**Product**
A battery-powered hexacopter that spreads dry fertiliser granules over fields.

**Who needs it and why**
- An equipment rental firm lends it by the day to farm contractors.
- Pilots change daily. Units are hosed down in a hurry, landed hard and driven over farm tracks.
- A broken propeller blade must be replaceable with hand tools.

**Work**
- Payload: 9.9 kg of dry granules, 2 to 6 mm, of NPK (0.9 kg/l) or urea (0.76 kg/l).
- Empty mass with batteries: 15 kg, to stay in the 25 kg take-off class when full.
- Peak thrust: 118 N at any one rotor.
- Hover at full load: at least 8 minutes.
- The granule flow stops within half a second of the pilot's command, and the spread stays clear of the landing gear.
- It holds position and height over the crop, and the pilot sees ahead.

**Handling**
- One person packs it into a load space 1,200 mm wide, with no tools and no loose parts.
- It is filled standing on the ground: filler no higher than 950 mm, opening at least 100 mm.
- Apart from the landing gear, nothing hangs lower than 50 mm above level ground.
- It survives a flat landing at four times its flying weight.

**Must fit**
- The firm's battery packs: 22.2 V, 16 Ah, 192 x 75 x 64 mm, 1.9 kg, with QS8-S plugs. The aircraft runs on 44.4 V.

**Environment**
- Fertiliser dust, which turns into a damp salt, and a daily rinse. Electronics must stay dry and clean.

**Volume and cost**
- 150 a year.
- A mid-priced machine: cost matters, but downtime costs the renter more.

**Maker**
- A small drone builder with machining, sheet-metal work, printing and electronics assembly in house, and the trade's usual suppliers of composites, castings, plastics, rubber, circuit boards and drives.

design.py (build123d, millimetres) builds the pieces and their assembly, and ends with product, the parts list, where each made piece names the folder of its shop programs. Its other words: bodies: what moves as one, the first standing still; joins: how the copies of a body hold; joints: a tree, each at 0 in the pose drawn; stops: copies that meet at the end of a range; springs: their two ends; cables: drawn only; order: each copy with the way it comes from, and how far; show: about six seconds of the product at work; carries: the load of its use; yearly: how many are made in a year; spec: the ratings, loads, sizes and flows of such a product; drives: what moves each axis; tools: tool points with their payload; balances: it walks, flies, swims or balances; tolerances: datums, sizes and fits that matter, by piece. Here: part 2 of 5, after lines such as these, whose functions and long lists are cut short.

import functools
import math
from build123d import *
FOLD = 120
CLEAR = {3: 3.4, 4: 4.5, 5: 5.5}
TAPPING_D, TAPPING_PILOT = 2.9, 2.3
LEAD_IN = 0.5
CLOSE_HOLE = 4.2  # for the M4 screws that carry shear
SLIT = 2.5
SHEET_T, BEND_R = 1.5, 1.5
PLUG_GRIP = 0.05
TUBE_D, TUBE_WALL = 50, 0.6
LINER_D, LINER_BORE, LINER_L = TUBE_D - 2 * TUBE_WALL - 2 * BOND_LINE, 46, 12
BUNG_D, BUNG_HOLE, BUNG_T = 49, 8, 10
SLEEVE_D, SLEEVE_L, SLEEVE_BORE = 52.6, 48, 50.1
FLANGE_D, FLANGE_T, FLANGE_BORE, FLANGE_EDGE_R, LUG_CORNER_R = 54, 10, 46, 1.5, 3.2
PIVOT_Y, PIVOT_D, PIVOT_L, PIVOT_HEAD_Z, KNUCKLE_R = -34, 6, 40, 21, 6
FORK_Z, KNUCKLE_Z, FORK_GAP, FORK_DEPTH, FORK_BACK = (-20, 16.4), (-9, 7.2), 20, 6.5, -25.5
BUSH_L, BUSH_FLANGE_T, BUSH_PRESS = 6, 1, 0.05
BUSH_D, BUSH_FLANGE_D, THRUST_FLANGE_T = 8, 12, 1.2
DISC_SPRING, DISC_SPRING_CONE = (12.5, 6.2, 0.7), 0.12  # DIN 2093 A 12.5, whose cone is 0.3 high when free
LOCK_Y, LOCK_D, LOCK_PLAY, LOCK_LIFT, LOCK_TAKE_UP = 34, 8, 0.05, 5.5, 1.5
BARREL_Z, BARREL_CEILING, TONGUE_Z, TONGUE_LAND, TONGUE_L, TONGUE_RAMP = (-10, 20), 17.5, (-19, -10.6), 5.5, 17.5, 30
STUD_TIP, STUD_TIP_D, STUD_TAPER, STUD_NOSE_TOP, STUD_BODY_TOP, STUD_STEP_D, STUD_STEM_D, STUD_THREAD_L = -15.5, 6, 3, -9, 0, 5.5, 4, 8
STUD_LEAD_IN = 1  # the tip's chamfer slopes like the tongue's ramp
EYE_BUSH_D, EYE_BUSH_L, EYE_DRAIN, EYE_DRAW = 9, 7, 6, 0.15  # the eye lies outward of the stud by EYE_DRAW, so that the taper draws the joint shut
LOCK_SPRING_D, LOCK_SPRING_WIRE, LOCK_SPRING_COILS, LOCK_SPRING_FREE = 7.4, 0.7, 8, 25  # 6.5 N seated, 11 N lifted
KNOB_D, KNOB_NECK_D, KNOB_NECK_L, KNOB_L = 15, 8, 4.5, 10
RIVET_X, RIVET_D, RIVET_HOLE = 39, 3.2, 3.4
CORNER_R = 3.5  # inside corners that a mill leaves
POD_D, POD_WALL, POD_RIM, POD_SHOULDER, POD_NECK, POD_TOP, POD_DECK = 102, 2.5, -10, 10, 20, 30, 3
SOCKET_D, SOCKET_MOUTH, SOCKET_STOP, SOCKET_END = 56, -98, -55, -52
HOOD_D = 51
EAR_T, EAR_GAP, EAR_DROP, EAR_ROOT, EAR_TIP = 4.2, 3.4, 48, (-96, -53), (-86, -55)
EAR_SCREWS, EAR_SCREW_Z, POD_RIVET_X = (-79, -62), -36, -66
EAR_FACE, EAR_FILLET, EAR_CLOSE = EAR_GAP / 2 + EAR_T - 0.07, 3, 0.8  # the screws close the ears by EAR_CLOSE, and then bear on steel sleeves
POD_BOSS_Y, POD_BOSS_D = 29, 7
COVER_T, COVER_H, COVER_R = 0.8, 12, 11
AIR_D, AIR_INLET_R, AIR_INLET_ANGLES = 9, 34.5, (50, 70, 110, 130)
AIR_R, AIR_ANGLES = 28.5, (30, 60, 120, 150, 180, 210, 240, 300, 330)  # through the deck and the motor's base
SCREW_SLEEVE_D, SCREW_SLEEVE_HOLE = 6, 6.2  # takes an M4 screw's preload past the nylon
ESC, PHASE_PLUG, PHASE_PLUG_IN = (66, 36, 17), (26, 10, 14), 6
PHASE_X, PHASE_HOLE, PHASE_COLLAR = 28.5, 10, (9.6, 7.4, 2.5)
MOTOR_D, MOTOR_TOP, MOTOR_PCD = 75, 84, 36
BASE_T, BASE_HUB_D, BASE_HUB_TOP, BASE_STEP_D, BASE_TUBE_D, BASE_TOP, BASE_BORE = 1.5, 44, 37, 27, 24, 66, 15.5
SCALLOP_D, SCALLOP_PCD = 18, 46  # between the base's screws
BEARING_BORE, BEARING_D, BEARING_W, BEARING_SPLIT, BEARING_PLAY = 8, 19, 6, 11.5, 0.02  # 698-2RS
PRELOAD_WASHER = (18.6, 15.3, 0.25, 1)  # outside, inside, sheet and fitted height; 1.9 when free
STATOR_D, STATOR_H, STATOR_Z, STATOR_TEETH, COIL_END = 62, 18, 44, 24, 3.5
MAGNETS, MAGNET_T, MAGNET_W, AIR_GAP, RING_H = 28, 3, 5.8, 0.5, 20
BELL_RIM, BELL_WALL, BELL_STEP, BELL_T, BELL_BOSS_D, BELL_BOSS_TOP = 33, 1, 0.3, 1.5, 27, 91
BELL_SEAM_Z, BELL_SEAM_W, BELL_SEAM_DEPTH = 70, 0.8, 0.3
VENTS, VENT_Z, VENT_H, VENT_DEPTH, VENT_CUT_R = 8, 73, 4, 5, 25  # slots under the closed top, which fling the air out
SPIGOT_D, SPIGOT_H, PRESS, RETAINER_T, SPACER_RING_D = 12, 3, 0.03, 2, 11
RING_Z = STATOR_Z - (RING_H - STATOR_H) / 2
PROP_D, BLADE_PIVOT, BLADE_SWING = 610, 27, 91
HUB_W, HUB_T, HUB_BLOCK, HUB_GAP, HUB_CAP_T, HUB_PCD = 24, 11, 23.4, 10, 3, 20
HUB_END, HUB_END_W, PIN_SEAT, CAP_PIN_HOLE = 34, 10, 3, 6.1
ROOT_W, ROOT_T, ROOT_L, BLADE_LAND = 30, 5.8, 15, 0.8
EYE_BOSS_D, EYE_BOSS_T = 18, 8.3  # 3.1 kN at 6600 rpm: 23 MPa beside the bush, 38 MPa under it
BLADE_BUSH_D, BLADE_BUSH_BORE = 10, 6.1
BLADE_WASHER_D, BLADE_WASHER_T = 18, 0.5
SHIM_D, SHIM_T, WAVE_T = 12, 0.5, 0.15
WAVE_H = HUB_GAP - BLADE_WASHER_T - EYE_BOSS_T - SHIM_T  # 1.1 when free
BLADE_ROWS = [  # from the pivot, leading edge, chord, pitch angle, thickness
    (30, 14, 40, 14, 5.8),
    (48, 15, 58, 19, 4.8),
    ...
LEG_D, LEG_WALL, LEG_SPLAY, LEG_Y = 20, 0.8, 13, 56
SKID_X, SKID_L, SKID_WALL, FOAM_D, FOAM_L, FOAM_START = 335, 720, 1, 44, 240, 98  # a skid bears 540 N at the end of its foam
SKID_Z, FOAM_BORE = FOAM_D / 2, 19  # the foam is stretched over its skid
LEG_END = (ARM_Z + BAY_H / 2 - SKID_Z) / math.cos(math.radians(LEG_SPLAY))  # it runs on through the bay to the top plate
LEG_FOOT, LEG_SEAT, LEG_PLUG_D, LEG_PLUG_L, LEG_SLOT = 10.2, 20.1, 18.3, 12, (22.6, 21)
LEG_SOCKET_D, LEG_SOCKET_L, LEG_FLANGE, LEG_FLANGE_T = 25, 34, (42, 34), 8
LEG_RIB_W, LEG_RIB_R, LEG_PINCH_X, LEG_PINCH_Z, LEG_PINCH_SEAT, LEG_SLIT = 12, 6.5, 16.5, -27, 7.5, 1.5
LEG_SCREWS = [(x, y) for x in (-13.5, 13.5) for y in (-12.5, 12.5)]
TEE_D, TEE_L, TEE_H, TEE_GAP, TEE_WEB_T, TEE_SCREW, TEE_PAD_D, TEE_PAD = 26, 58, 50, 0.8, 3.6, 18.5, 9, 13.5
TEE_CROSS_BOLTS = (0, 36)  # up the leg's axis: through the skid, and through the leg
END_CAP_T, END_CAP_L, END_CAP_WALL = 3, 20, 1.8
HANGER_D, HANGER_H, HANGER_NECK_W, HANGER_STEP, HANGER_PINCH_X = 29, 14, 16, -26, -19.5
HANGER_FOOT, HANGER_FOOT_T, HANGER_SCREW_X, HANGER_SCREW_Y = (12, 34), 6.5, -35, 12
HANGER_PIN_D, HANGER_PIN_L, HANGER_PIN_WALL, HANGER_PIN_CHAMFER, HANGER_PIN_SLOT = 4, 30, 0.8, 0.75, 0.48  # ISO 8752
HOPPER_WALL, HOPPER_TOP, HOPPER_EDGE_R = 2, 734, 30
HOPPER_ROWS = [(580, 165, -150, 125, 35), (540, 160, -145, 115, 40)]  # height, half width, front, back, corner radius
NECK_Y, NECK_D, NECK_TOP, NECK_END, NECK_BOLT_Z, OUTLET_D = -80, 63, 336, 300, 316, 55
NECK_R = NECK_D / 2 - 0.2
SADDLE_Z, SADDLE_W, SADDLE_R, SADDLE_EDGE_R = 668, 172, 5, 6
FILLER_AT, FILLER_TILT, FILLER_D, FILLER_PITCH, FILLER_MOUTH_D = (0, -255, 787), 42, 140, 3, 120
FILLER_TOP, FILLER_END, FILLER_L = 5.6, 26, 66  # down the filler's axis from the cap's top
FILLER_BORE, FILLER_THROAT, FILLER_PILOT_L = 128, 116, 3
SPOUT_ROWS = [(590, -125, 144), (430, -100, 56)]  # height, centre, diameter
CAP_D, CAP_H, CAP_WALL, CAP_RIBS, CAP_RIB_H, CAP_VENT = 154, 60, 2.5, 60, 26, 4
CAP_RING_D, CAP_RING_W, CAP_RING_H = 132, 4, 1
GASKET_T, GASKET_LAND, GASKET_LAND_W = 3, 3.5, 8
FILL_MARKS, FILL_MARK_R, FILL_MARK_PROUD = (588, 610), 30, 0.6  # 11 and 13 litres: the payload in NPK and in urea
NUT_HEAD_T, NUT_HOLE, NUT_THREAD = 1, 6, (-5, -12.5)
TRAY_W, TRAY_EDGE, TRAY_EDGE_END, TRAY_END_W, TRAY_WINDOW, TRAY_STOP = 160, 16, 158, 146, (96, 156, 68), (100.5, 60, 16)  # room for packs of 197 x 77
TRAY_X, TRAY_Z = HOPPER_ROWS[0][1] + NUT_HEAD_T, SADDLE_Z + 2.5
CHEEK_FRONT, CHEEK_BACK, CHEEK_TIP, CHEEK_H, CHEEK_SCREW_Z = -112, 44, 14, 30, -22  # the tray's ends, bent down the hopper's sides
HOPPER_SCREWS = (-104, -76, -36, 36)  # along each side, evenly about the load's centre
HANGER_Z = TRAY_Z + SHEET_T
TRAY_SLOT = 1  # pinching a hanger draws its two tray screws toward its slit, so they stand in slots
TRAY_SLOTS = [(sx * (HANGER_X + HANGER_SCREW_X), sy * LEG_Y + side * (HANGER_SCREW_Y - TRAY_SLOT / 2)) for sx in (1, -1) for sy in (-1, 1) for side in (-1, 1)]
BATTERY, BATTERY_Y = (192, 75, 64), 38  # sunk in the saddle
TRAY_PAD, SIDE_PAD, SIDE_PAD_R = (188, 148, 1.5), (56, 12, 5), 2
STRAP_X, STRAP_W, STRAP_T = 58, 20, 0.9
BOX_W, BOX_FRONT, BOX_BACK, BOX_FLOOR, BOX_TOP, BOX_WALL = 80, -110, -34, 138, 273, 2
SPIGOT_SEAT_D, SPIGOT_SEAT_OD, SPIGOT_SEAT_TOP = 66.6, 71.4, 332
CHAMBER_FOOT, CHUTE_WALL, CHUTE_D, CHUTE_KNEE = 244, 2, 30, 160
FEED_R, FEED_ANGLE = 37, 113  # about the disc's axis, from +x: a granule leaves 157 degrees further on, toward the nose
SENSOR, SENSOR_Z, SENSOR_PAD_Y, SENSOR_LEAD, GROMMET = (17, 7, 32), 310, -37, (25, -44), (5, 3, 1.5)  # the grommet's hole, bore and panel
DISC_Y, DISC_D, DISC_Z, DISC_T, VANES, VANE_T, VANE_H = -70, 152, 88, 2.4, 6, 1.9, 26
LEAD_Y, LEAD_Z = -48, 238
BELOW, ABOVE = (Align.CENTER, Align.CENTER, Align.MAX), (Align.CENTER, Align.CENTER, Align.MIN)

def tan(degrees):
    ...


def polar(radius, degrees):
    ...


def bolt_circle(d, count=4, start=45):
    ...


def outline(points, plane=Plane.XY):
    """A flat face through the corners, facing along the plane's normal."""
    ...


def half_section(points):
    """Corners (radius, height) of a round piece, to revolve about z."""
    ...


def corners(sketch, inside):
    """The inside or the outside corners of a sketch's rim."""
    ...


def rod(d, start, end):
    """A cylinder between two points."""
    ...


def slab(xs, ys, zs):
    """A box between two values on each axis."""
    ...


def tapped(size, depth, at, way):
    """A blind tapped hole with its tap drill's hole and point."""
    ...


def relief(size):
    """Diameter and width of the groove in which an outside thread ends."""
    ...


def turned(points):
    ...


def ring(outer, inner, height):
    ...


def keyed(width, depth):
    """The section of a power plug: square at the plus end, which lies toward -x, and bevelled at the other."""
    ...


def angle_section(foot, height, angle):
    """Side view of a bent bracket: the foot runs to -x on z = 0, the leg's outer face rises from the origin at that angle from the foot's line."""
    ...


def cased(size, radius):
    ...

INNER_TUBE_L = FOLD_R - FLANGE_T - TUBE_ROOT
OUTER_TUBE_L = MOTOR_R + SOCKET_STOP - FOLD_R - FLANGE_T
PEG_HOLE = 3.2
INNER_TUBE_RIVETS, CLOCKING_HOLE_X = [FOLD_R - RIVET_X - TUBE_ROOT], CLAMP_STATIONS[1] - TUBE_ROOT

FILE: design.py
OUTER_TUBE_RIVETS = [RIVET_X - FLANGE_T, OUTER_TUBE_L + POD_RIVET_X - SOCKET_STOP]


def arm_tube(length, rivets):
    with BuildPart() as tube:
        with BuildSketch(Plane.YZ):
            Circle(TUBE_D / 2)
            Circle(TUBE_D / 2 - TUBE_WALL, mode=Mode.SUBTRACT)
        extrude(amount=length)
        for x in rivets:
            add(rod(RIVET_HOLE, (x, -TUBE_D, 0), (x, TUBE_D, 0)), mode=Mode.SUBTRACT)
    return tube.part


def make_inner_tube():
    with BuildPart() as tube:
        add(arm_tube(INNER_TUBE_L, INNER_TUBE_RIVETS))
        add(rod(PEG_HOLE, (CLOCKING_HOLE_X, 0, 0), (CLOCKING_HOLE_X, 0, TUBE_D)), mode=Mode.SUBTRACT)
    return tube.part


def make_tube_liner():
    """Bonded into the inner tube under each clamp, it takes the squeeze off the thin wall; the hole passes the clocking screw."""
    with BuildPart() as liner:
        add(ring(LINER_D, LINER_BORE, LINER_L))
        add(rod(CLEAR[3], (0, 0, LINER_L / 2), (0, LINER_D, LINER_L / 2)), mode=Mode.SUBTRACT)
    return liner.part


def make_arm_bung():
    """Closed-cell foam, threaded on the loom and bonded into the tube's root: it keeps what gets in at fold and pod out of the bay."""
    return ring(BUNG_D, BUNG_HOLE, BUNG_T)


def make_outer_tube():
    return arm_tube(OUTER_TUBE_L, OUTER_TUBE_RIVETS)


def hinge_flange(pivot_z, lock_z):
    """A disc with the pivot's lug on one side and the lock's on the other, each between two heights."""
    with BuildSketch(Plane.YZ) as flange:
        Circle(FLANGE_D / 2)
        for start, (low, high), length in ((PIVOT_Y - KNUCKLE_R, pivot_z, KNUCKLE_R - PIVOT_Y), (0, lock_z, LOCK_Y + KNUCKLE_R)):
            with Locations((start, low)):
                Rectangle(length, high - low, align=(Align.MIN, Align.MIN))
        fillet(corners(flange.sketch_local, inside=True), LUG_CORNER_R)
    return flange.sketch


def upright(d, y, heights):
    """A round lug or a hole that stands in the joint face."""
    return rod(d, (0, y, heights[0]), (0, y, heights[1]))


def hinge_half(way, pivot_z, lock_z):
    """Sleeve, flange and pivot lug of a fold; the joint face is x = 0 and the sleeve runs toward way."""
    seat, through = SLEEVE_BORE / 2, FLANGE_BORE / 2
    with BuildPart() as half:
        extrude(hinge_flange(pivot_z, lock_z), FLANGE_T, dir=(way, 0, 0))
        with BuildSketch(Plane.YZ):
            Circle(SLEEVE_D / 2)
        extrude(amount=way * SLEEVE_L)
        bore = [(0, 0), (0, through), (FLANGE_T, through), (FLANGE_T, seat), (SLEEVE_L - LEAD_IN, seat), (SLEEVE_L, seat + LEAD_IN), (SLEEVE_L, 0)]
        revolve(outline([(way * x, r) for x, r in bore]), Axis.X, mode=Mode.SUBTRACT)
        fillet(half.faces().filter_by(Plane.YZ).sort_by(Axis.X)[0 if way > 0 else -1].inner_wires().edges(), FLANGE_EDGE_R)  # the loom bends over this edge
        add(upright(2 * KNUCKLE_R, PIVOT_Y, pivot_z))
        add(rod(RIVET_HOLE, (way * RIVET_X, -SLEEVE_D, 0), (way * RIVET_X, SLEEVE_D, 0)), mode=Mode.SUBTRACT)
    return half.part


# The knuckle's side meets the edge of the fork's web when the arm is folded.
WEB_EDGE = PIVOT_Y + (KNUCKLE_R - FORK_DEPTH * math.sin(math.radians(FOLD))) / -math.cos(math.radians(FOLD))


def make_hinge_fork():
    with BuildPart() as fork:
        add(hinge_half(-1, FORK_Z, BARREL_Z))
        add(upright(2 * KNUCKLE_R, LOCK_Y, BARREL_Z))
        for floor, back, radius in ((FORK_DEPTH, FORK_BACK, 3), (FLANGE_T, WEB_EDGE, 1.5)):
            with BuildSketch(Plane.YZ.offset(-floor)):
                with Locations((back, 0)):
                    RectangleRounded(30, FORK_GAP, radius, align=(Align.MAX, Align.CENTER))
            extrude(amount=floor + KNUCKLE_R, mode=Mode.SUBTRACT)
        add([upright(BUSH_D, PIVOT_Y, (0, FORK_Z[1])), upright(PIVOT_D, PIVOT_Y, (FORK_Z[0], 0))], mode=Mode.SUBTRACT)  # reamed in line: the thrust sleeve above, the ISO 7379 screw's shoulder below
        add([upright(LOCK_D, LOCK_Y, (BARREL_Z[0], BARREL_CEILING)), upright(STUD_STEM_D + 0.2, LOCK_Y, (BARREL_CEILING, BARREL_Z[1]))], mode=Mode.SUBTRACT)
    return fork.part


def make_hinge_knuckle():
    """Its tongue passes under the fork's barrel: the ramp lifts the stud, which drops into the eye when the arm is fully open."""
    low, high = TONGUE_Z
    tongue = [(0, low), (0, high), (-TONGUE_LAND, high), (-TONGUE_L, high - (TONGUE_L - TONGUE_LAND) * tan(TONGUE_RAMP)), (-TONGUE_L, low)]
    with BuildPart() as knuckle:
        add(hinge_half(1, KNUCKLE_Z, TONGUE_Z))
        extrude(outline(tongue, Plane.XZ.offset(-LOCK_Y)), KNUCKLE_R, both=True)
        add(upright(BUSH_D, PIVOT_Y, KNUCKLE_Z), mode=Mode.SUBTRACT)
        with Locations((EYE_DRAW, LOCK_Y, high)):
            CounterBoreHole(EYE_DRAIN / 2, EYE_BUSH_D / 2, EYE_BUSH_L, high - low)
    return knuckle.part


def on_taper(z, over=0):
    """A corner on the stud's nose, when it is home."""
    return STUD_TIP_D / 2 + (z - STUD_TIP) * tan(STUD_TAPER) + over, z


KNOB_Z = BARREL_Z[1] + LOCK_TAKE_UP
STUD_R, STUD_STEP_TOP, STUD_TOP = (LOCK_D - LOCK_PLAY) / 2, BARREL_CEILING - LOCK_LIFT, KNOB_Z + STUD_THREAD_L
STUD_NOSE = [(STUD_TIP_D / 2 - STUD_LEAD_IN, STUD_TIP), on_taper(STUD_TIP + STUD_LEAD_IN * tan(TONGUE_RAMP)), on_taper(STUD_NOSE_TOP), (STUD_R, STUD_NOSE_TOP + 0.3)]
STUD_SIDE = [(STUD_R, STUD_BODY_TOP), (STUD_STEP_D / 2, STUD_BODY_TOP), (STUD_STEP_D / 2, STUD_STEP_TOP), (STUD_STEM_D / 2, STUD_STEP_TOP), (STUD_STEM_D / 2, KNOB_Z)]
STUD_END = [(3 / 2, STUD_TOP - 0.4), (3 / 2 - 0.4, STUD_TOP)]


def make_lock_stud():
    """A sprung bolt, held captive by its knob. Its self-holding taper is fitted dry, and sinks into the eye until no play is left, and further as they wear."""
    neck, groove = relief(3)
    return turned([(0, STUD_TIP), *STUD_NOSE, *STUD_SIDE, (neck / 2, KNOB_Z), (neck / 2, KNOB_Z + groove), (3 / 2, KNOB_Z + groove), *STUD_END, (0, STUD_TOP)])


EYE_TOP, EYE_FOOT, EYE_BUSH_R = TONGUE_Z[1], TONGUE_Z[1] - EYE_BUSH_L, (EYE_BUSH_D + PRESS) / 2
EYE_BORE = [(on_taper(EYE_TOP, EYE_DRAW)[0] + 0.3, EYE_TOP), on_taper(EYE_TOP - 0.3, EYE_DRAW), on_taper(EYE_FOOT, EYE_DRAW)]
EYE_SIDE = [(EYE_BUSH_R - 0.3, EYE_FOOT), (EYE_BUSH_R, EYE_FOOT + 0.5), (EYE_BUSH_R, EYE_TOP)]


def make_eye_bush():
    """The lock's tapered eye, hard anodised and pressed into the knuckle's tongue."""
    return turned([*EYE_BORE, *EYE_SIDE])


def make_lock_spring():
    return ring(LOCK_SPRING_D, LOCK_SPRING_D - 2 * LOCK_SPRING_WIRE, BARREL_CEILING - STUD_BODY_TOP)


KNOB_SIDE = [(KNOB_NECK_D / 2, 0), (KNOB_NECK_D / 2, KNOB_NECK_L), (KNOB_D / 2, KNOB_NECK_L + 2.5), (KNOB_D / 2, KNOB_L)]


def make_lock_knob():
    """It is pulled up to fold the arm, and stands up for as long as the stud is not home."""
    return turned([(3 / 2, 0), *KNOB_SIDE, (3 / 2, KNOB_L)])


def flanged_bush(bore, seat, length, flange):
    """Its flange stands on z = 0."""
    bore, seat, flange = bore / 2 + 0.02, (seat + BUSH_PRESS) / 2, flange / 2
    return turned([(bore, BUSH_FLANGE_T), (flange, BUSH_FLANGE_T), (flange, 0), (seat, 0), (seat, 1.5 - length), (seat - 0.3, BUSH_FLANGE_T - length), (bore, BUSH_FLANGE_T - length)])


def make_pivot_bush():
    return flanged_bush(PIVOT_D, BUSH_D, BUSH_L, BUSH_FLANGE_D)


SPRING_PAIR_H = 2 * DISC_SPRING[2] + DISC_SPRING_CONE
THRUST_Z, SPRING_STACK_Z = KNUCKLE_Z[1] + BUSH_FLANGE_T, PIVOT_HEAD_Z - SPRING_PAIR_H
THRUST_L, THRUST_BORE = SPRING_STACK_Z - SPRING_PAIR_H - THRUST_Z, PIVOT_D
THRUST_SIDE = [(BUSH_D / 2 - 0.3, THRUST_L), (BUSH_D / 2 - 0.025, THRUST_L - 0.3), (BUSH_D / 2 - 0.025, THRUST_FLANGE_T), (BUSH_FLANGE_D / 2, THRUST_FLANGE_T), (BUSH_FLANGE_D / 2, 0)]


def make_thrust_sleeve():
    """It slides in the fork's upper cheek and passes the disc springs' 1 kN to the knuckle, whose friction holds a folded arm with about 1.3 N m.

    The pivot's nut sets the springs: it is run up until the play is gone, and then 160 degrees further.
    """
    return turned([(THRUST_BORE / 2, THRUST_L), *THRUST_SIDE, (THRUST_BORE / 2, 0)])


def make_disc_spring():
    outer, inner, sheet = DISC_SPRING
    return turned([(outer / 2, 0), (outer / 2, sheet), (inner / 2, sheet + DISC_SPRING_CONE), (inner / 2, DISC_SPRING_CONE)])


def make_rivet(sleeve_d):
    """As set through a sleeve and its tube."""
    grip, r = (sleeve_d - TUBE_D) / 2 + TUBE_WALL + 0.05, RIVET_D / 2
    return turned([(0, 0.4), (0.9, 0.4), (0.9, 1.3), (2.2, 1.1), (3.3, 0.5), (3.3, 0), (r, 0), (r, -grip), (2.3, -grip - 0.6), (2.3, -grip - 1.8), (1.5, -grip - 3.6), (0, -grip - 3.6)])


# ================================================================ motor pod
POD_DRAFT = 1
POD_FLOOR = POD_RIM - COVER_H + COVER_T


def pod_cup(inside):
    """The pod's round cup, or the room in it."""
    r, neck, lean = POD_D / 2, MOTOR_D / 2, tan(POD_DRAFT)
    if inside:
        side = [(r - POD_WALL, POD_RIM), (r - POD_WALL - 19 * lean, POD_SHOULDER - 1), (neck - POD_WALL + 0.2, POD_NECK - 1.2), (neck - POD_WALL, POD_TOP - POD_DECK)]
    else:
        side = [(r + POD_RIM * lean, POD_RIM), (r, 0), (r - POD_SHOULDER * lean, POD_SHOULDER), (neck + 0.2, POD_NECK), (neck, POD_TOP)]
    return turned([(0, POD_RIM), *side, (0, side[-1][1])])


def pod_hood(wall, start):
    """The cable way from the tube into the cup, or the room in it; it tapers for its side core."""
    end = -24
    with BuildPart() as hood:
        revolve(outline([(start, 0), (start, HOOD_D / 2 - wall), (end, HOOD_D / 2 - wall - (end - start) * tan(POD_DRAFT)), (end, 0)]), Axis.X)
        split(bisect_by=Plane((start, 0, POD_RIM + wall), z_dir=(-tan(POD_DRAFT) * bool(wall), 0, 1)))
    return hood.part


def pod_ear(side):
    """One cheek of the split clamp under the tube."""
    top, lean = SOCKET_D / 2 - 4, tan(0.5) * (EAR_DROP - SOCKET_D / 2 + 4)
    row = lambda xs, z, thin: outline([(x, side * y) for x, y in ((xs[0], EAR_GAP / 2 + thin), (xs[1], EAR_GAP / 2 + thin), (xs[1], EAR_GAP / 2 + EAR_T - thin), (xs[0], EAR_GAP / 2 + EAR_T - thin))], Plane.XY.offset(-z))
    with BuildPart() as ear:
        loft([row(EAR_ROOT, top, 0), row(EAR_TIP, EAR_DROP, lean)], ruled=True)
    return ear.part


def pod_clamp():
    """The tube's socket, with the ears blended into it."""
    with BuildPart() as clamp:
        add(rod(SOCKET_D, (SOCKET_MOUTH, 0, 0), (SOCKET_END + 1, 0, 0)))
        for up in (1, -1):
            split(bisect_by=Plane((SOCKET_END, 0, 0), z_dir=(-1, 0, -up * tan(POD_DRAFT))))
        add([pod_ear(1), pod_ear(-1)])
        roots = [edge for edge in clamp.edges(Select.NEW) if edge.length > 30 and abs((edge @ 0.5).Y) > EAR_T]
        fillet(roots, EAR_FILLET)
    return clamp.part


def pod_slit():
    half = lambda z: EAR_GAP / 2 + (z - SOCKET_D / 2 + 4) * tan(0.5)
    with BuildPart() as slit:
        extrude(outline([(s * half(z), -z) for s, z in ((1, 20), (1, EAR_DROP + 1), (-1, EAR_DROP + 1), (-1, 20))], Plane.YZ.offset(SOCKET_MOUTH)), SOCKET_END - SOCKET_MOUTH)
    return slit.part


def pod_seat(stock):
    """The tube's seat; as moulded it has stock for boring, and draft."""
    r = TUBE_D / 2 - stock
    with BuildPart() as seat:
        revolve(outline([(SOCKET_MOUTH, 0), (SOCKET_MOUTH, TUBE_D / 2 + LEAD_IN), (SOCKET_MOUTH + LEAD_IN + stock, r), (SOCKET_STOP, r - stock), (SOCKET_STOP, 0)]), Axis.X)
    return seat.part


def pod_boss():
    """A hollow post for a screw of the cover, cored from above."""
    r, pilot, deck = POD_BOSS_D / 2, TAPPING_PILOT / 2, POD_TOP - POD_DECK
    post = turned([(0, POD_FLOOR), (r, POD_FLOOR), (r + 0.8, deck), (0, deck)])
    core = turned([(0, POD_FLOOR), (pilot + 0.05, POD_FLOOR), (pilot - 0.05, POD_FLOOR + 11), (1.9, POD_FLOOR + 11), (2.5, POD_TOP), (0, POD_TOP)])
    return post, core


AIR_HOLES = [polar(AIR_R, angle) for angle in AIR_ANGLES]
AIR_INLETS = [polar(AIR_INLET_R, side * angle) for side in (1, -1) for angle in AIR_INLET_ANGLES]
POD_DECK_HOLES = [(0, 0, BEARING_D - 3), (PHASE_X, 0, PHASE_COLLAR[1]), *[(x, y, SCREW_SLEEVE_HOLE) for x, y in bolt_circle(MOTOR_PCD)], *[(x, y, AIR_D) for x, y in AIR_HOLES]]


def make_motor_pod(stock=0):
    """With stock: as moulded, before its seat is bored and its cross holes are drilled."""
    post, core = pod_boss()
    with BuildPart() as pod:
        add([pod_clamp(), pod_cup(False), pod_hood(0, SOCKET_STOP)])
        for room in (pod_cup(True), pod_seat(stock), pod_hood(POD_WALL, SOCKET_STOP), pod_slit()):
            add(room, mode=Mode.SUBTRACT)
        with Locations((0, POD_BOSS_Y), (0, -POD_BOSS_Y)):
            add(post)
            add(core, mode=Mode.SUBTRACT)
        with Locations((PHASE_X, 0, POD_TOP)):  # lines the phase leads' hole in the motor's base
            add(ring(*PHASE_COLLAR))
        for x, y, d in POD_DECK_HOLES:
            add(rod(d, (x, y, POD_TOP - POD_DECK), (x, y, POD_TOP)), mode=Mode.SUBTRACT)
        if not stock:
            for x in EAR_SCREWS:
                add(rod(SCREW_SLEEVE_HOLE, (x, -10, EAR_SCREW_Z), (x, 10, EAR_SCREW_Z)), mode=Mode.SUBTRACT)
            add(rod(RIVET_HOLE, (POD_RIVET_X, -SOCKET_D, 0), (POD_RIVET_X, SOCKET_D, 0)), mode=Mode.SUBTRACT)
    return pod.part


COVER_D, COVER_RIM = POD_D - 1, COVER_H - 0.5


def make_pod_cover():
    """A dish that stands on z = 0; it is the controller's heat sink."""
    r, top = COVER_D / 2, COVER_RIM
    with BuildPart() as cover:
        with BuildSketch(Plane.XZ) as section:
            Polygon((0, 0), (r, 0), (r, top), (r - COVER_T, top), (r - COVER_T, COVER_T), (0, COVER_T), align=None)
            fillet(section.vertices().sort_by_distance((r, 0, 0))[0], COVER_R)
            fillet(section.vertices().sort_by_distance((r - COVER_T, COVER_T, 0))[0], COVER_R - COVER_T)
        revolve(axis=Axis.Z)
        with Locations((0, POD_BOSS_Y), (0, -POD_BOSS_Y)):
            Hole(CLEAR[3] / 2)
        with Locations(*AIR_INLETS):  # the motor draws its air in here, past the controller, and water runs off
            Hole(AIR_D / 2)
    return cover.part


def make_speed_controller():
    with BuildPart() as controller:
        add(cased(ESC, 4))
        extrude(Pos(0, 0, ESC[2]) * keyed(*PHASE_PLUG[:2]), -PHASE_PLUG_IN, mode=Mode.SUBTRACT)
    return controller.part


def make_phase_plug():
    with BuildPart() as plug:
        extrude(keyed(PHASE_PLUG[0] + PLUG_GRIP, PHASE_PLUG[1] + PLUG_GRIP), PHASE_PLUG[2])
    return plug.part


def make_motor_sleeve():
    return ring(SCREW_SLEEVE_D, CLOSE_HOLE, POD_DECK)


EAR_SLEEVE_L = round(2 * EAR_FACE - EAR_CLOSE, 1)


def make_ear_sleeve():
    """It passes through both ears and stops the screw, so that the nylon carries about 200 N of it, whatever the torque."""
    return ring(SCREW_SLEEVE_D, CLOSE_HOLE, EAR_SLEEVE_L)


# ================================================================ motor (heights from the arm's axis)
BASE_OUTSIDE = [(MOTOR_D / 2, POD_TOP), (MOTOR_D / 2, POD_TOP + BASE_T), (BASE_HUB_D / 2, POD_TOP + BASE_T), (BASE_HUB_D / 2, BASE_HUB_TOP), (BASE_STEP_D / 2, BASE_HUB_TOP),
                (BASE_STEP_D / 2, STATOR_Z), (BASE_TUBE_D / 2, STATOR_Z), (BASE_TUBE_D / 2, BASE_TOP - LEAD_IN), (BASE_TUBE_D / 2 - LEAD_IN, BASE_TOP)]
BASE_VENTS, SCALLOPS = [(PHASE_X, 0), *AIR_HOLES], bolt_circle(SCALLOP_PCD, start=0)


def bearing_seat(mouth, depth):
    r = (BEARING_D + BEARING_PLAY) / 2
    return [(r + 0.3, mouth), (r, mouth + math.copysign(0.3, depth)), (r, mouth + depth), (BASE_BORE / 2, mouth + depth)]


# The lower bearing is bonded and takes the lift; the upper one slides in its seat, on a wave washer.
LOWER_SEAT, UPPER_SEAT = bearing_seat(POD_TOP, BEARING_W), bearing_seat(BASE_TOP, -BEARING_W - PRELOAD_WASHER[3])


def make_motor_base():
    with BuildPart() as base:
        revolve(half_section([*BASE_OUTSIDE, *UPPER_SEAT, *LOWER_SEAT[::-1]]), Axis.Z)
        for x, y in bolt_circle(MOTOR_PCD):
            add(rod(4, (x, y, POD_TOP), (x, y, BASE_HUB_TOP)), mode=Mode.SUBTRACT)
        for x, y in SCALLOPS:
            add(rod(SCALLOP_D, (x, y, POD_TOP + BASE_T), (x, y, BASE_HUB_TOP)), mode=Mode.SUBTRACT)
        for x, y in BASE_VENTS:  # one of them passes the phase leads
            add(rod(PHASE_HOLE, (x, y, POD_TOP), (x, y, POD_TOP + BASE_T)), mode=Mode.SUBTRACT)
    return base.part


def make_stator():
    r = STATOR_D / 2
    with BuildPart() as stator:
        add(ring(38, BASE_TUBE_D + 0.06, STATOR_H))
        with Locations((0, 0, STATOR_H / 2)):
            with PolarLocations(r - 7.5, STATOR_TEETH):  # coils
                Box(10, 4.4, STATOR_H + 2 * COIL_END)
            with PolarLocations(r - 1.4, STATOR_TEETH):  # tooth tips
                Box(2.5, 6, STATOR_H)
    return stator.part


def make_magnet_ring():
    face = STATOR_D / 2 + AIR_GAP
    with BuildPart() as rotor:
        add(ring(MOTOR_D - 2 * BELL_WALL - 0.06, 2 * (face + MAGNET_T), RING_H))
        with PolarLocations(face + MAGNET_T / 2 + 0.1, MAGNETS):
            Box(MAGNET_T + 0.2, MAGNET_W, RING_H, align=ABOVE)
    return rotor.part


BELL_CEILING = MOTOR_TOP - BELL_T
BELL_OUTSIDE = [(MOTOR_D / 2, BELL_RIM), (MOTOR_D / 2, MOTOR_TOP - 1), (MOTOR_D / 2 - 1, MOTOR_TOP), (BELL_BOSS_D / 2, MOTOR_TOP), (BELL_BOSS_D / 2, BELL_BOSS_TOP - LEAD_IN), (BELL_BOSS_D / 2 - LEAD_IN, BELL_BOSS_TOP)]

BELL_INSIDE = [(MOTOR_D / 2 - BELL_WALL + 0.3, BELL_RIM), (MOTOR_D / 2 - BELL_WALL, BELL_RIM + 0.3), (MOTOR_D / 2 - BELL_WALL, RING_Z + RING_H),
               (MOTOR_D / 2 - BELL_WALL - BELL_STEP, RING_Z + RING_H), (MOTOR_D / 2 - BELL_WALL - BELL_STEP, BELL_CEILING), (BEARING_BORE / 2, BELL_CEILING)]


def make_motor_bell():
    """With magnets and shaft in, it is balanced to G 6.3 by putty under its top"""
    with BuildPart() as bell:
        revolve(half_section([*BELL_OUTSIDE, (BEARING_BORE / 2, BELL_BOSS_TOP), *BELL_INSIDE[::-1]]), Axis.Z)
        with Locations((0, 0, BELL_SEAM_Z)):
            add(ring(MOTOR_D + 1, MOTOR_D - 2 * BELL_SEAM_DEPTH, BELL_SEAM_W), mode=Mode.SUBTRACT)
        with Locations((0, 0, VENT_Z)):
            with PolarLocations(MOTOR_D / 2 - VENT_DEPTH + VENT_CUT_R, VENTS):
                Cylinder(VENT_CUT_R, VENT_H, align=ABOVE, mode=Mode.SUBTRACT)
        for x, y in bolt_circle(HUB_PCD):
            add(rod(3, (x, y, BELL_CEILING), (x, y, BELL_BOSS_TOP)), mode=Mode.SUBTRACT)
    return bell.part


SHAFT_END, SHAFT_TAP, JOURNAL_R = POD_TOP + 0.8, 9, (BEARING_BORE - BEARING_PLAY) / 2
SHAFT_SIDE = [(JOURNAL_R - LEAD_IN, SHAFT_END), (JOURNAL_R, SHAFT_END + LEAD_IN), (JOURNAL_R, BELL_CEILING - 0.5), ((BEARING_BORE + PRESS) / 2, BELL_CEILING),
              ((BEARING_BORE + PRESS) / 2, BELL_BOSS_TOP), (SPIGOT_D / 2 - 0.02, BELL_BOSS_TOP), (SPIGOT_D / 2 - 0.02, BELL_BOSS_TOP + SPIGOT_H - LEAD_IN), (SPIGOT_D / 2 - LEAD_IN, BELL_BOSS_TOP + SPIGOT_H)]


def make_motor_shaft():
    """Its head takes the lift from the bell and centres the propeller's hub."""
    with BuildPart() as shaft:
        revolve(half_section([(0, SHAFT_END), *SHAFT_SIDE, (0, BELL_BOSS_TOP + SPIGOT_H)]), Axis.Z)
        add(tapped(4, SHAFT_TAP, (0, 0, SHAFT_END), (0, 0, 1)), mode=Mode.SUBTRACT)
    return shaft.part


def make_shaft_sleeve():
    return ring(SPACER_RING_D, BEARING_BORE + 0.1, BELL_CEILING - BASE_TOP)


def make_bearing_spacer():
    return ring(SPACER_RING_D, BEARING_BORE + 0.1, BASE_TOP - POD_TOP - 2 * BEARING_W)


def make_retainer():
    return ring(SPACER_RING_D, 4.2, RETAINER_T)


def make_bearing_inner():
    return ring(BEARING_SPLIT, BEARING_BORE, BEARING_W)


def make_bearing_outer():
    bore, rim = BEARING_SPLIT / 2 + 0.1, BEARING_D / 2
    return turned([(bore, 0), (rim - 0.3, 0), (rim, 0.3), (rim, BEARING_W - 0.3), (rim - 0.3, BEARING_W), (bore, BEARING_W)])


# ================================================================ propeller
def hub_plan():
    quarter = [(HUB_END, HUB_END_W / 2), (HUB_BLOCK / 2 + 2, HUB_W / 2)]
    half = [*quarter, *[(-x, y) for x, y in quarter[::-1]]]
    with BuildSketch() as plan:
        Polygon(*half, *[(-x, -y) for x, y in half], align=None)
        fillet(plan.vertices(), 5)
    return plan.sketch


def make_hub():
    with BuildPart() as hub:
        extrude(hub_plan(), HUB_T + HUB_GAP)
        for side in (1, -1):  # the block that is left between the blades stops their swing
            add(slab((side * HUB_BLOCK / 2, side * 50), (-HUB_W, HUB_W), (HUB_T, HUB_T + HUB_GAP)), mode=Mode.SUBTRACT)
        Hole(SPIGOT_D / 2)
        with Locations(*bolt_circle(HUB_PCD)):
            Hole(CLEAR[3] / 2)
        with Locations((BLADE_PIVOT, 0, HUB_T), (-BLADE_PIVOT, 0, HUB_T)):  # the pin's shoulder stands in a seat, so that its thread takes no shear
            CounterBoreHole(5 / 2, PIVOT_D / 2, PIN_SEAT)
    return hub.part


def make_hub_cap():
    with BuildPart() as cap:
        with BuildSketch():
            SlotCenterToCenter(2 * BLADE_PIVOT, HUB_W - 2)
            with Locations(*bolt_circle(HUB_PCD)):
                Circle(CLEAR[3] / 2, mode=Mode.SUBTRACT)
            with Locations((BLADE_PIVOT, 0), (-BLADE_PIVOT, 0)):
                Circle(CAP_PIN_HOLE / 2, mode=Mode.SUBTRACT)
            Circle(SPIGOT_D / 2, mode=Mode.SUBTRACT)
        extrude(amount=HUB_CAP_T)
    return cap.part


def blade_skins(row):
    """Points on the upper and lower skin of one section, from leading to trailing edge."""
    x, lead, chord, pitch, thick, land = row
    shares = [(1 - math.cos(math.pi * k / 10)) / 2 for k in range(11)]
    swell = lambda u: (thick - land) * 2.6 * math.sqrt(u) * (1 - u)
    camber = lambda u: (lead - chord * u) * tan(pitch) + 0.16 * chord * u * (1 - u) * (thick > land)
    return [[Vector(x, lead - chord * u, camber(u) + side * (land + swell(u)) / 2) for u in shares] for side in (1, -1)]


def skin_edge(points):
    return Edge.make_spline(points, parameters=list(range(len(points))))


BLADE_SECTIONS = [(ROOT_L, ROOT_W / 2, ROOT_W, 0, ROOT_T, ROOT_T), *[(*row, BLADE_LAND * (3 if k == 0 else 1)) for k, row in enumerate(BLADE_ROWS)]]


def blade_section(row):
    upper, lower = blade_skins(row)
    return Wire([skin_edge(upper), Edge.make_line(upper[-1], lower[-1]), skin_edge(lower[::-1]), Edge.make_line(lower[0], upper[0])])


@functools.cache
def make_blade_ccw():
    """It swings about z; its leading edge is toward +y. Blades are paired to 0.1 g."""
    with BuildPart() as blade:
        with BuildSketch():
            Circle(ROOT_W / 2)
            Rectangle(ROOT_L, ROOT_W, align=(Align.MIN, Align.CENTER))
        extrude(amount=ROOT_T / 2, both=True)
        Cylinder(EYE_BOSS_D / 2, EYE_BOSS_T)
        Hole(BLADE_BUSH_D / 2)
        add(Solid.make_loft([blade_section(row) for row in BLADE_SECTIONS], ruled=True))
    return blade.part


def make_blade_cw():
    with BuildPart() as blade:
        add(make_blade_ccw())
        mirror(about=Plane.XZ, mode=Mode.REPLACE)
    return blade.part


def make_blade_bush():
    """It is knurled, and the blade is moulded round it."""
    return ring(BLADE_BUSH_D, BLADE_BUSH_BORE, EYE_BOSS_T)


def make_blade_washer():
    return ring(BLADE_WASHER_D, PIVOT_D + 0.2, BLADE_WASHER_T)


def make_blade_shim():
    return ring(SHIM_D, PIVOT_D + 0.05, SHIM_T)


def waved(outer, inner, sheet, height):
    rise = (height - sheet) / 2
    rim = lambda d: Edge.make_spline([(*polar(d / 2, a), rise + polar(rise, 3 * a)[0]) for a in range(0, 360, 10)], periodic=True)
    with BuildPart() as washer:
        extrude(Face.make_surface_from_curves(rim(inner), rim(outer)), sheet, dir=(0, 0, 1))
    return washer.part


def make_wave_washer():
    """It presses the blade up against the cap, as the lift does, and holds it where it is set at rest."""
    return waved(SHIM_D, PIVOT_D + 0.2, WAVE_T, WAVE_H)


def make_preload_washer():
    return waved(*PRELOAD_WASHER)


# ================================================================ landing gear
LEG_L = LEG_END - LEG_FOOT
LEG_PIN_Z = (HANGER_Z + HANGER_H / 2 - SKID_Z) / math.cos(math.radians(LEG_SPLAY)) - LEG_FOOT
LEG_BOLT_Z = TEE_CROSS_BOLTS[1] - LEG_FOOT
SOCKET_FACE = Plane.XY.rotated((0, LEG_SPLAY, 0))  # a plate of the body, seen from a leg


def make_leg():
    """Its top is cut to lie under the top plate; one cross hole sets its hanger, the other holds it in its tee."""
    with BuildPart() as leg:
        add(ring(LEG_D, LEG_D - 2 * LEG_WALL, LEG_L + LEG_D))
        split(bisect_by=Plane((0, 0, LEG_L), z_dir=SOCKET_FACE.z_dir), keep=Keep.BOTTOM)
        add(rod(HANGER_PIN_D, (0, -LEG_D, LEG_PIN_Z), (0, LEG_D, LEG_PIN_Z)), mode=Mode.SUBTRACT)
        add(rod(CLOSE_HOLE, (-LEG_D, 0, LEG_BOLT_Z), (LEG_D, 0, LEG_BOLT_Z)), mode=Mode.SUBTRACT)
    return leg.part


LEG_PLUG_SIDE = [(LEG_PLUG_D / 2 - LEAD_IN, -LEG_PLUG_L), (LEG_PLUG_D / 2, LEAD_IN - LEG_PLUG_L), (LEG_PLUG_D / 2, 3)]


def make_leg_plug():
    """It is bonded flush into the leg's top, and screwed to the top plate."""
    with BuildPart() as plug:
        add(turned([(0, -LEG_PLUG_L), *LEG_PLUG_SIDE, (0, LEG_PLUG_SIDE[-1][1])]))
        split(bisect_by=SOCKET_FACE, keep=Keep.BOTTOM)
        add(SOCKET_FACE.location * rod(4, (0, 0, 0), (0, 0, -2 * LEG_PLUG_L)), mode=Mode.SUBTRACT)
    return plug.part


def make_skid():
    with BuildPart() as skid:
        with BuildSketch(Plane.YZ):
            Circle(LEG_D / 2)
            Circle(LEG_D / 2 - SKID_WALL, mode=Mode.SUBTRACT)
        extrude(amount=SKID_L / 2, both=True)
        with Locations((-LEG_Y, 0), (LEG_Y, 0)):
            Hole(CLEAR[4] / 2)
    return skid.part


def make_skid_sleeve():
    return ring(FOAM_D, FOAM_BORE, FOAM_L)


def make_end_cap():
    r, grip = LEG_D / 2, LEG_D / 2 - 0.25
    return turned([(0, 0), (grip, 0), (grip, -END_CAP_L), (r + END_CAP_WALL, -END_CAP_L), (r + END_CAP_WALL, END_CAP_T - 1.4), (r + 0.4, END_CAP_T), (0, END_CAP_T)])


def socket_barrel():
    with BuildSketch() as barrel:
        Circle(LEG_SOCKET_D / 2)
        Rectangle(LEG_FLANGE[0] / 2, LEG_RIB_W, align=(Align.MIN, Align.CENTER))
        fillet(corners(barrel.sketch_local, inside=True), LEG_RIB_R)
    return barrel.sketch


def socket_flange():
    with BuildSketch() as flange:
        RectangleRounded(*LEG_FLANGE, 4)
    return flange.sketch


def make_leg_socket():
    """The leg passes through it along z; x points outward."""
    seat = LEG_SEAT / 2
    with BuildPart() as socket:
        extrude(socket_barrel(), -LEG_SOCKET_L)
        extrude(socket_flange(), LEG_FLANGE_T, both=True)
        split(bisect_by=SOCKET_FACE, keep=Keep.BOTTOM)
        revolve(half_section([(0, -LEG_SOCKET_L), (seat + LEAD_IN, -LEG_SOCKET_L), (seat, LEAD_IN - LEG_SOCKET_L), (seat, 10), (0, 10)]), Axis.Z, mode=Mode.SUBTRACT)
        add(slab((0, LEG_FLANGE[0]), (-LEG_SLIT / 2, LEG_SLIT / 2), (-LEG_SOCKET_L, 10)), mode=Mode.SUBTRACT)
        for d, start, end in ((LEG_PINCH_SEAT, LEG_RIB_W / 2, 15), (CLEAR[4], 0, 15), (4, 0, -15)):  # pinch screw
            add(rod(d, (LEG_PINCH_X, start, LEG_PINCH_Z), (LEG_PINCH_X, end, LEG_PINCH_Z)), mode=Mode.SUBTRACT)
        for x, y in LEG_SCREWS:
            add(SOCKET_FACE.location * rod(4, (x, y, 0), (x, y, -16)), mode=Mode.SUBTRACT)
    return socket.part


def tee_pipes(d, past=0):
    """The skid's pipe along x and the leg's along y."""
    return [rod(d, (-TEE_L / 2 - past, 0, 0), (TEE_L / 2 + past, 0, 0)), rod(d - 0.01, (0, 0, 0), (0, TEE_H + past, 0))]


def make_tee_half():
    """Two of these, face to face about z = 0, clamp a leg and the skid; a bolt passes through each."""
    web = [(-TEE_L / 2 + 2, 5), (TEE_L / 2 - 2, 5), (TEE_SCREW + 5, TEE_SCREW + 4), (10, TEE_H - 10), (-10, TEE_H - 10), (-TEE_SCREW - 5, TEE_SCREW + 4)]
    with BuildPart() as half:
        add(tee_pipes(TEE_D))
        extrude(outline(web, Plane.XY.offset(TEE_GAP / 2)), TEE_WEB_T, taper=2)
        with Locations(*[(0, y) for y in TEE_CROSS_BOLTS]):
            Cone(TEE_PAD_D / 2 + 1, TEE_PAD_D / 2, TEE_PAD, align=ABOVE)
        add(tee_pipes(LEG_D, 1), mode=Mode.SUBTRACT)
        split(bisect_by=Plane.XY.offset(TEE_GAP / 2))
        with Locations((TEE_SCREW, TEE_SCREW), (-TEE_SCREW, TEE_SCREW), *[(0, y) for y in TEE_CROSS_BOLTS]):
            Hole(CLEAR[4] / 2)
    return half.part


HANGER_LEAN = Plane.XY.rotated((0, -LEG_SPLAY, 0))  # a leg, seen from its hanger
HANGER_PIN_X = -HANGER_H / 2 * tan(LEG_SPLAY)


def hanger_plan():
    with BuildSketch() as plan:
        with Locations((HANGER_PIN_X, 0)):
            Circle(HANGER_D / 2)
        Rectangle(-HANGER_SCREW_X, HANGER_NECK_W, align=(Align.MAX, Align.CENTER))
        with Locations((HANGER_SCREW_X, 0)):
            RectangleRounded(*HANGER_FOOT, 3)
        fillet(corners(plan.sketch_local, inside=True), CORNER_R)
        with Locations((HANGER_SCREW_X, -HANGER_SCREW_Y), (HANGER_SCREW_X, HANGER_SCREW_Y)):
            Circle(4 / 2, mode=Mode.SUBTRACT)
    return plan.sketch


def make_hanger():
    """The payload bracket: it carries the tray and is pinned and pinched on a leg; x points outward."""
    with BuildPart() as hanger:
        extrude(hanger_plan(), HANGER_H)
        add(slab((-60, HANGER_STEP), (-30, 30), (HANGER_FOOT_T, HANGER_H)), mode=Mode.SUBTRACT)
        add(HANGER_LEAN.location * rod(LEG_SEAT, (0, 0, -10), (0, 0, 30)), mode=Mode.SUBTRACT)
        add(rod(HANGER_PIN_D, (HANGER_PIN_X, -HANGER_D, HANGER_H / 2), (HANGER_PIN_X, HANGER_D, HANGER_H / 2)), mode=Mode.SUBTRACT)
        add(slab((-60, 0), (-SLIT / 2, SLIT / 2), (0, HANGER_H)), mode=Mode.SUBTRACT)
        for d, end in ((CLEAR[4], 10), (4, -10)):
            add(rod(d, (HANGER_PINCH_X, 0, HANGER_H / 2), (HANGER_PINCH_X, end, HANGER_H / 2)), mode=Mode.SUBTRACT)
    return hanger.part


def make_hanger_pin():
    with BuildPart() as pin:
        with Locations((0, 0, -HANGER_PIN_L / 2)):
            Cylinder(HANGER_PIN_D / 2, HANGER_PIN_L)
            chamfer(pin.edges().filter_by(GeomType.CIRCLE), HANGER_PIN_CHAMFER, 0.5 * HANGER_PIN_WALL)
            Cylinder(HANGER_PIN_D / 2 - HANGER_PIN_WALL, HANGER_PIN_L, mode=Mode.SUBTRACT)
        with Locations((0, -HANGER_PIN_D / 2, -HANGER_PIN_L / 2)):
            Box(HANGER_PIN_SLOT, HANGER_PIN_D, HANGER_PIN_L, mode=Mode.SUBTRACT)
    return pin.part


# ================================================================ hopper and batteries
FILLER = Pos(FILLER_AT) * Rot(FILLER_TILT, 0, 0)  # the cap's top, z pointing out of the filler


def hopper_section(z, half, front, back, radius, inset):
    with BuildSketch(Plane.XY.offset(z)) as sketch:
        with Locations((0, (front + back) / 2)):
            RectangleRounded(2 * (half - inset), back - front - 2 * inset, radius - inset)
    return sketch.sketch


def disc_at(place, d):
    with BuildSketch(Plane(place)) as sketch:
        Circle(d / 2)
    return sketch.sketch


@functools.cache
def hopper_body(inset=0):
    """The hopper's outside, or with inset the room in it."""
    neck = NECK_D / 2
    with BuildPart() as body:
        extrude(hopper_section(*HOPPER_ROWS[0], inset), HOPPER_TOP - HOPPER_ROWS[0][0] - inset)
        fillet(body.faces().sort_by(Axis.Z)[-1].edges(), HOPPER_EDGE_R - inset)
        with BuildSketch(Plane.YZ):  # the batteries' saddle
            with Locations((0, SADDLE_Z - inset)):
                RectangleRounded(SADDLE_W + 2 * inset, 200, SADDLE_R + inset, align=(Align.CENTER, Align.MIN))
        extrude(amount=200, both=True, mode=Mode.SUBTRACT)
        rim = [edge for edge in body.edges() if abs((edge @ 0.5).Y) < SADDLE_W / 2 + inset + 0.1 and (edge @ 0.5).Z > SADDLE_Z - inset - 0.1 and not (edge.length > 300 and (edge @ 0.5).Z < HOPPER_TOP - 10)]
        fillet(rim, SADDLE_EDGE_R - inset)
        throat = (NECK_TOP, neck, NECK_Y - neck, NECK_Y + neck, neck - 0.5)
        funnel = [hopper_section(z + 0.45 * inset, *sizes, 0.92 * inset) for z, *sizes in (HOPPER_ROWS[1], throat)]  # an even wall on its slopes
        loft([hopper_section(*HOPPER_ROWS[0], inset), *funnel], ruled=True)
        add(rod(2 * (NECK_R - inset), (0, NECK_Y, NECK_END + inset), (0, NECK_Y, NECK_TOP + 2)))
        root = disc_at(FILLER * Pos(0, 0, -FILLER_L), FILLER_D - 2 * inset)
        loft([root, *[disc_at(Pos(0, y, z), d - 2 * inset) for z, y, d in SPOUT_ROWS]], ruled=True)
        extrude(root, FILLER_L - FILLER_END - inset)
    return body.part


def hopper_room():
    """The melt rounds the inner ridge along which the filler meets the front, and the corners at both ends."""
    level = Plane.XY.offset(SPOUT_ROWS[0][0] + 10)
    upper, lower = (hopper_body(HOPPER_WALL).split(level, keep).solid() for keep in (Keep.TOP, Keep.BOTTOM))
    ridge = [edge for edge in upper.edges().filter_by(GeomType.BSPLINE) if abs((edge @ 0.5).X) < FILLER_D / 2 + 5 and 0 < (edge @ 0.5).Y - HOPPER_ROWS[0][2] < HOPPER_EDGE_R and (edge @ 0.5).Z > level.origin.Z + 1]
    upper = upper.fillet(1.5 * HOPPER_WALL, ridge)
    ends = [(upper, upper.faces().sort_by_distance(FILLER_AT)[0]), (lower, lower.faces().sort_by(Axis.Z)[0])]
    upper, lower = (half.fillet(0.75 * HOPPER_WALL, end.edges()) for half, end in ends)
    return upper.fuse(lower)


def hopper_outside():
    """With the fill marks on its two front corners: they face whoever pours, and a heap under the filler reads there as a level fill does."""
    _, half, front, _, radius = HOPPER_ROWS[0]
    x, y, _ = Vector(half - radius, front + radius) + polar(radius + FILL_MARK_PROUD - FILL_MARK_R, -45)
    bead = turned([(0, -2), (FILL_MARK_R - 1.2, -2), (FILL_MARK_R, -0.8), (FILL_MARK_R, 0.8), (FILL_MARK_R - 1.2, 2), (0, 2)])
    with BuildPart() as outside:
        add(hopper_body())
        with Locations(*[(side * x, y, z) for side in (1, -1) for z in FILL_MARKS]):
            add(bead)
    return outside.part


HOPPER_NUTS = [Pos(side * HOPPER_ROWS[0][1], y, TRAY_Z + CHEEK_SCREW_Z) * Rot(0, 90 * side, 0) for side in (1, -1) for y in HOPPER_SCREWS]  # they carry the load in shear


def make_hopper():
    with BuildPart() as hopper:
        add(hopper_outside())
        add(hopper_room(), mode=Mode.SUBTRACT)
        add(rod(OUTLET_D, (0, NECK_Y, NECK_END), (0, NECK_Y, NECK_END + 5)), mode=Mode.SUBTRACT)
        add(FILLER * rod(FILLER_MOUTH_D, (0, 0, 0), (0, 0, -FILLER_END - 5)), mode=Mode.SUBTRACT)
        for at in HOPPER_NUTS:
            add(at * rod(NUT_HOLE, (0, 0, 1), (0, 0, -5)), mode=Mode.SUBTRACT)
        add(rod(CLEAR[4], (-NECK_D, NECK_Y, NECK_BOLT_Z), (NECK_D, NECK_Y, NECK_BOLT_Z)), mode=Mode.SUBTRACT)
    return hopper.part


FILLER_RING_SIDE = [(FILLER_D / 2 - 1, -FILLER_TOP), (FILLER_D / 2, -FILLER_TOP - 1), (FILLER_D / 2, -FILLER_END), (FILLER_MOUTH_D / 2 - 0.2, -FILLER_END), (FILLER_MOUTH_D / 2 - 0.2, -FILLER_END - FILLER_PILOT_L)]
FILLER_RING_BORE = [(FILLER_BORE / 2, -FILLER_TOP), (FILLER_BORE / 2, 8 - FILLER_END), (FILLER_THROAT / 2, 2 - FILLER_END)]


def make_filler_ring():
    """The threaded neck, spin-welded into the hopper's mouth."""
    return turned([*FILLER_RING_BORE[::-1], *FILLER_RING_SIDE, (FILLER_THROAT / 2, -FILLER_END - FILLER_PILOT_L)])


def cap_room():
    """The cap's inside: its thread, then a skirt that opens."""
    r = FILLER_D / 2
    return turned([(0, -CAP_WALL), (r - GASKET_LAND_W - 1, -CAP_WALL), (r - GASKET_LAND_W, -GASKET_LAND), (r, -GASKET_LAND), (r, -CAP_RIB_H), (CAP_D / 2 - CAP_WALL - 0.6, -CAP_RIB_H - 8), (CAP_D / 2 - CAP_WALL, -CAP_H), (0, -CAP_H)])


def make_cap():
    """Its top lies on z = 0."""
    r, crown = FILLER_D / 2 + CAP_WALL, CAP_RING_D / 2
    with BuildPart() as cap:
        revolve(half_section([(0, 0), (crown - CAP_RING_W, 0), (crown - CAP_RING_W + 1, CAP_RING_H), (crown - 1, CAP_RING_H), (crown, 0), (r - 1.5, 0), (r, -1.5), (r + 0.6, 1 - CAP_RIB_H),
                              (CAP_D / 2 - 0.6, -CAP_RIB_H - 7), (CAP_D / 2, -CAP_H), (0, -CAP_H)]), Axis.Z)
        with BuildPart(mode=Mode.PRIVATE) as rib:
            with Locations((0, 0, -CAP_RIB_H - 6)):
                Cone(2.1, 1.3, CAP_RIB_H + 4, align=ABOVE)
        with PolarLocations(r + 0.7, CAP_RIBS):
            add(rib.part)
        add(cap_room(), mode=Mode.SUBTRACT)
        Hole(CAP_VENT / 2)
    return cap.part


def make_cap_gasket():
    """Open-cell foam: it keeps dust in at the rim and at the vent, and lets the hopper breathe."""
    with BuildPart() as gasket:
        Cylinder(FILLER_D / 2 + 0.2, GASKET_T, align=ABOVE)
    return gasket.part


BEND = BEND_R + SHEET_T


def cooling_slots():
    with BuildSketch() as slots:
        with GridLocations(24, 2 * BATTERY_Y - 6, 7, 2):
            SlotOverall(56, 16, rotation=90)
    return slots.sketch


def tray_floor():
    """The tray's flat middle, up to where its bends begin."""
    window_from, window_to, window_w = TRAY_WINDOW
    with BuildSketch() as floor:
        Rectangle(2 * (TRAY_X - BEND_R), TRAY_END_W)
        Rectangle(2 * TRAY_EDGE_END, TRAY_W - 2 * BEND_R)
        with GridLocations(window_from + window_to, 0, 2, 1):
            RectangleRounded(window_to - window_from, window_w, 2, mode=Mode.SUBTRACT)
        Rectangle(2 * (TRAY_STOP[0] - BEND_R), TRAY_STOP[1])
        add(cooling_slots(), mode=Mode.SUBTRACT)
        with Locations(*TRAY_SLOTS):
            SlotCenterToCenter(TRAY_SLOT, CLEAR[4], rotation=90, mode=Mode.SUBTRACT)
    return floor.sketch


def tray_cheek():
    """An end of the tray below its bend, as (y, z)."""
    side = TRAY_END_W / 2
    with BuildSketch() as cheek:
        Polygon((-side, -BEND_R), (-side, -2 * BEND), (CHEEK_FRONT, -CHEEK_TIP), (CHEEK_FRONT, -CHEEK_H), (CHEEK_BACK, -CHEEK_H), (side, -CHEEK_TIP), (side, -BEND_R), align=None)
        fillet([corner for corner in cheek.vertices() if corner.Y < -2 * BEND], 4)
        with Locations(*[(y, CHEEK_SCREW_Z) for y in HOPPER_SCREWS]):
            Circle(CLEAR[4] / 2, mode=Mode.SUBTRACT)
    return cheek.sketch


def make_battery_tray():
    """Its upturned edges and tabs hold the packs in; its underside lies on z = 0."""
    with BuildPart() as tray:
        extrude(tray_floor(), SHEET_T)
        for turn in (0, 180):
            edge, stop, end = Rot(0, 0, turn + 90) * Pos(TRAY_W / 2 + SHEET_T, 0), Rot(0, 0, turn) * Pos(TRAY_STOP[0] + SHEET_T, 0), Rot(0, 0, turn) * Pos(TRAY_X + SHEET_T, 0, SHEET_T) * Rot(180, 0, 0)
            for place, height, length in ((edge, TRAY_EDGE, 2 * TRAY_EDGE_END), (stop, TRAY_STOP[2], TRAY_STOP[1]), (end, 2 * BEND, TRAY_END_W)):
                extrude(place * angle_section(BEND + 1, height, 90), length / 2, both=True)
        for x in (TRAY_X, -TRAY_X - SHEET_T):
            extrude(Plane.YZ.offset(x) * tray_cheek(), SHEET_T, dir=(1, 0, 0))
    return tray.part


def make_tray_pad():
    """Non-slip foam that keeps the packs off the metal."""
    with BuildPart() as pad:
        with BuildSketch():
            RectangleRounded(*TRAY_PAD[:2], 4)
            add(cooling_slots(), mode=Mode.SUBTRACT)
        extrude(amount=TRAY_PAD[2])
    return pad.part


def make_side_pad():
    """Soft foam on the tray's edges and tabs: it centres a small pack and gives way to a large or swollen one."""
    with BuildPart() as pad:
        with BuildSketch():
            RectangleRounded(*SIDE_PAD[:2], SIDE_PAD_R)
        extrude(amount=SIDE_PAD[2])
    return pad.part


def make_battery():
    with BuildPart() as pack:
        Box(*BATTERY, align=ABOVE)
        fillet(pack.edges(), 4)
    return pack.part


def make_strap():
    """A loop round the tray and both packs; the tray's underside is z = 0."""
    side = [(TRAY_W / 2 + SHEET_T, 0), (TRAY_W / 2 + SHEET_T, TRAY_EDGE), (BATTERY_Y + BATTERY[1] / 2, SHEET_T + TRAY_PAD[2] + BATTERY[2])]
    with BuildPart() as strap:
        with BuildSketch(Plane.YZ) as loop:
            Polygon(*side, *[(-y, z) for y, z in side[::-1]], align=None)
            fillet(loop.vertices().group_by(Axis.Y)[-1], 4)
            inside = loop.sketch_local
            offset(amount=STRAP_T)
            add(inside, mode=Mode.SUBTRACT)
        extrude(amount=STRAP_W / 2, both=True)
    return strap.part


def make_rivet_nut():
    """As set in the hopper's wall; its closed end keeps the granules off the screw."""
    fold = -HOPPER_WALL - 0.05
    return turned([(2.35, NUT_HEAD_T), (4.5, NUT_HEAD_T), (4.5, 0), (2.95, 0), (2.95, fold), (4, fold), (4, fold - 1.2), (2.95, fold - 1.2), (2.95, -13.6), (2.55, -14), (0, -14),
                   (0, NUT_THREAD[1]), (2, NUT_THREAD[1]), (2, NUT_THREAD[0]), (2.35, NUT_THREAD[0])])


# ================================================================ spreader
FEED = tuple(Vector(0, DISC_Y) + polar(FEED_R, FEED_ANGLE))[:2]


def chute(wall):
    """The way of the granules from the neck past the gate to the disc's vanes, with a wall round it."""
    with BuildPart() as way:
        add(rod(SPIGOT_SEAT_OD if wall else SPIGOT_SEAT_D, (0, 0, CHAMBER_FOOT), (0, 0, SPIGOT_SEAT_TOP)))
        loft([disc_at(Pos(0, 0, CHAMBER_FOOT), SPIGOT_SEAT_OD if wall else SPIGOT_SEAT_D), disc_at(Pos(*FEED, CHUTE_KNEE), CHUTE_D + 2 * wall)])
        add(rod(CHUTE_D + 2 * wall, (*FEED, BOX_FLOOR), (*FEED, CHUTE_KNEE)))
    return way.part


CABLE_ENTRY = Pos(-BOX_W / 2, LEAD_Y, LEAD_Z) * Rot(0, -90, 0)
GROMMET_Z = BOX_TOP - BOX_WALL + GROMMET[2]
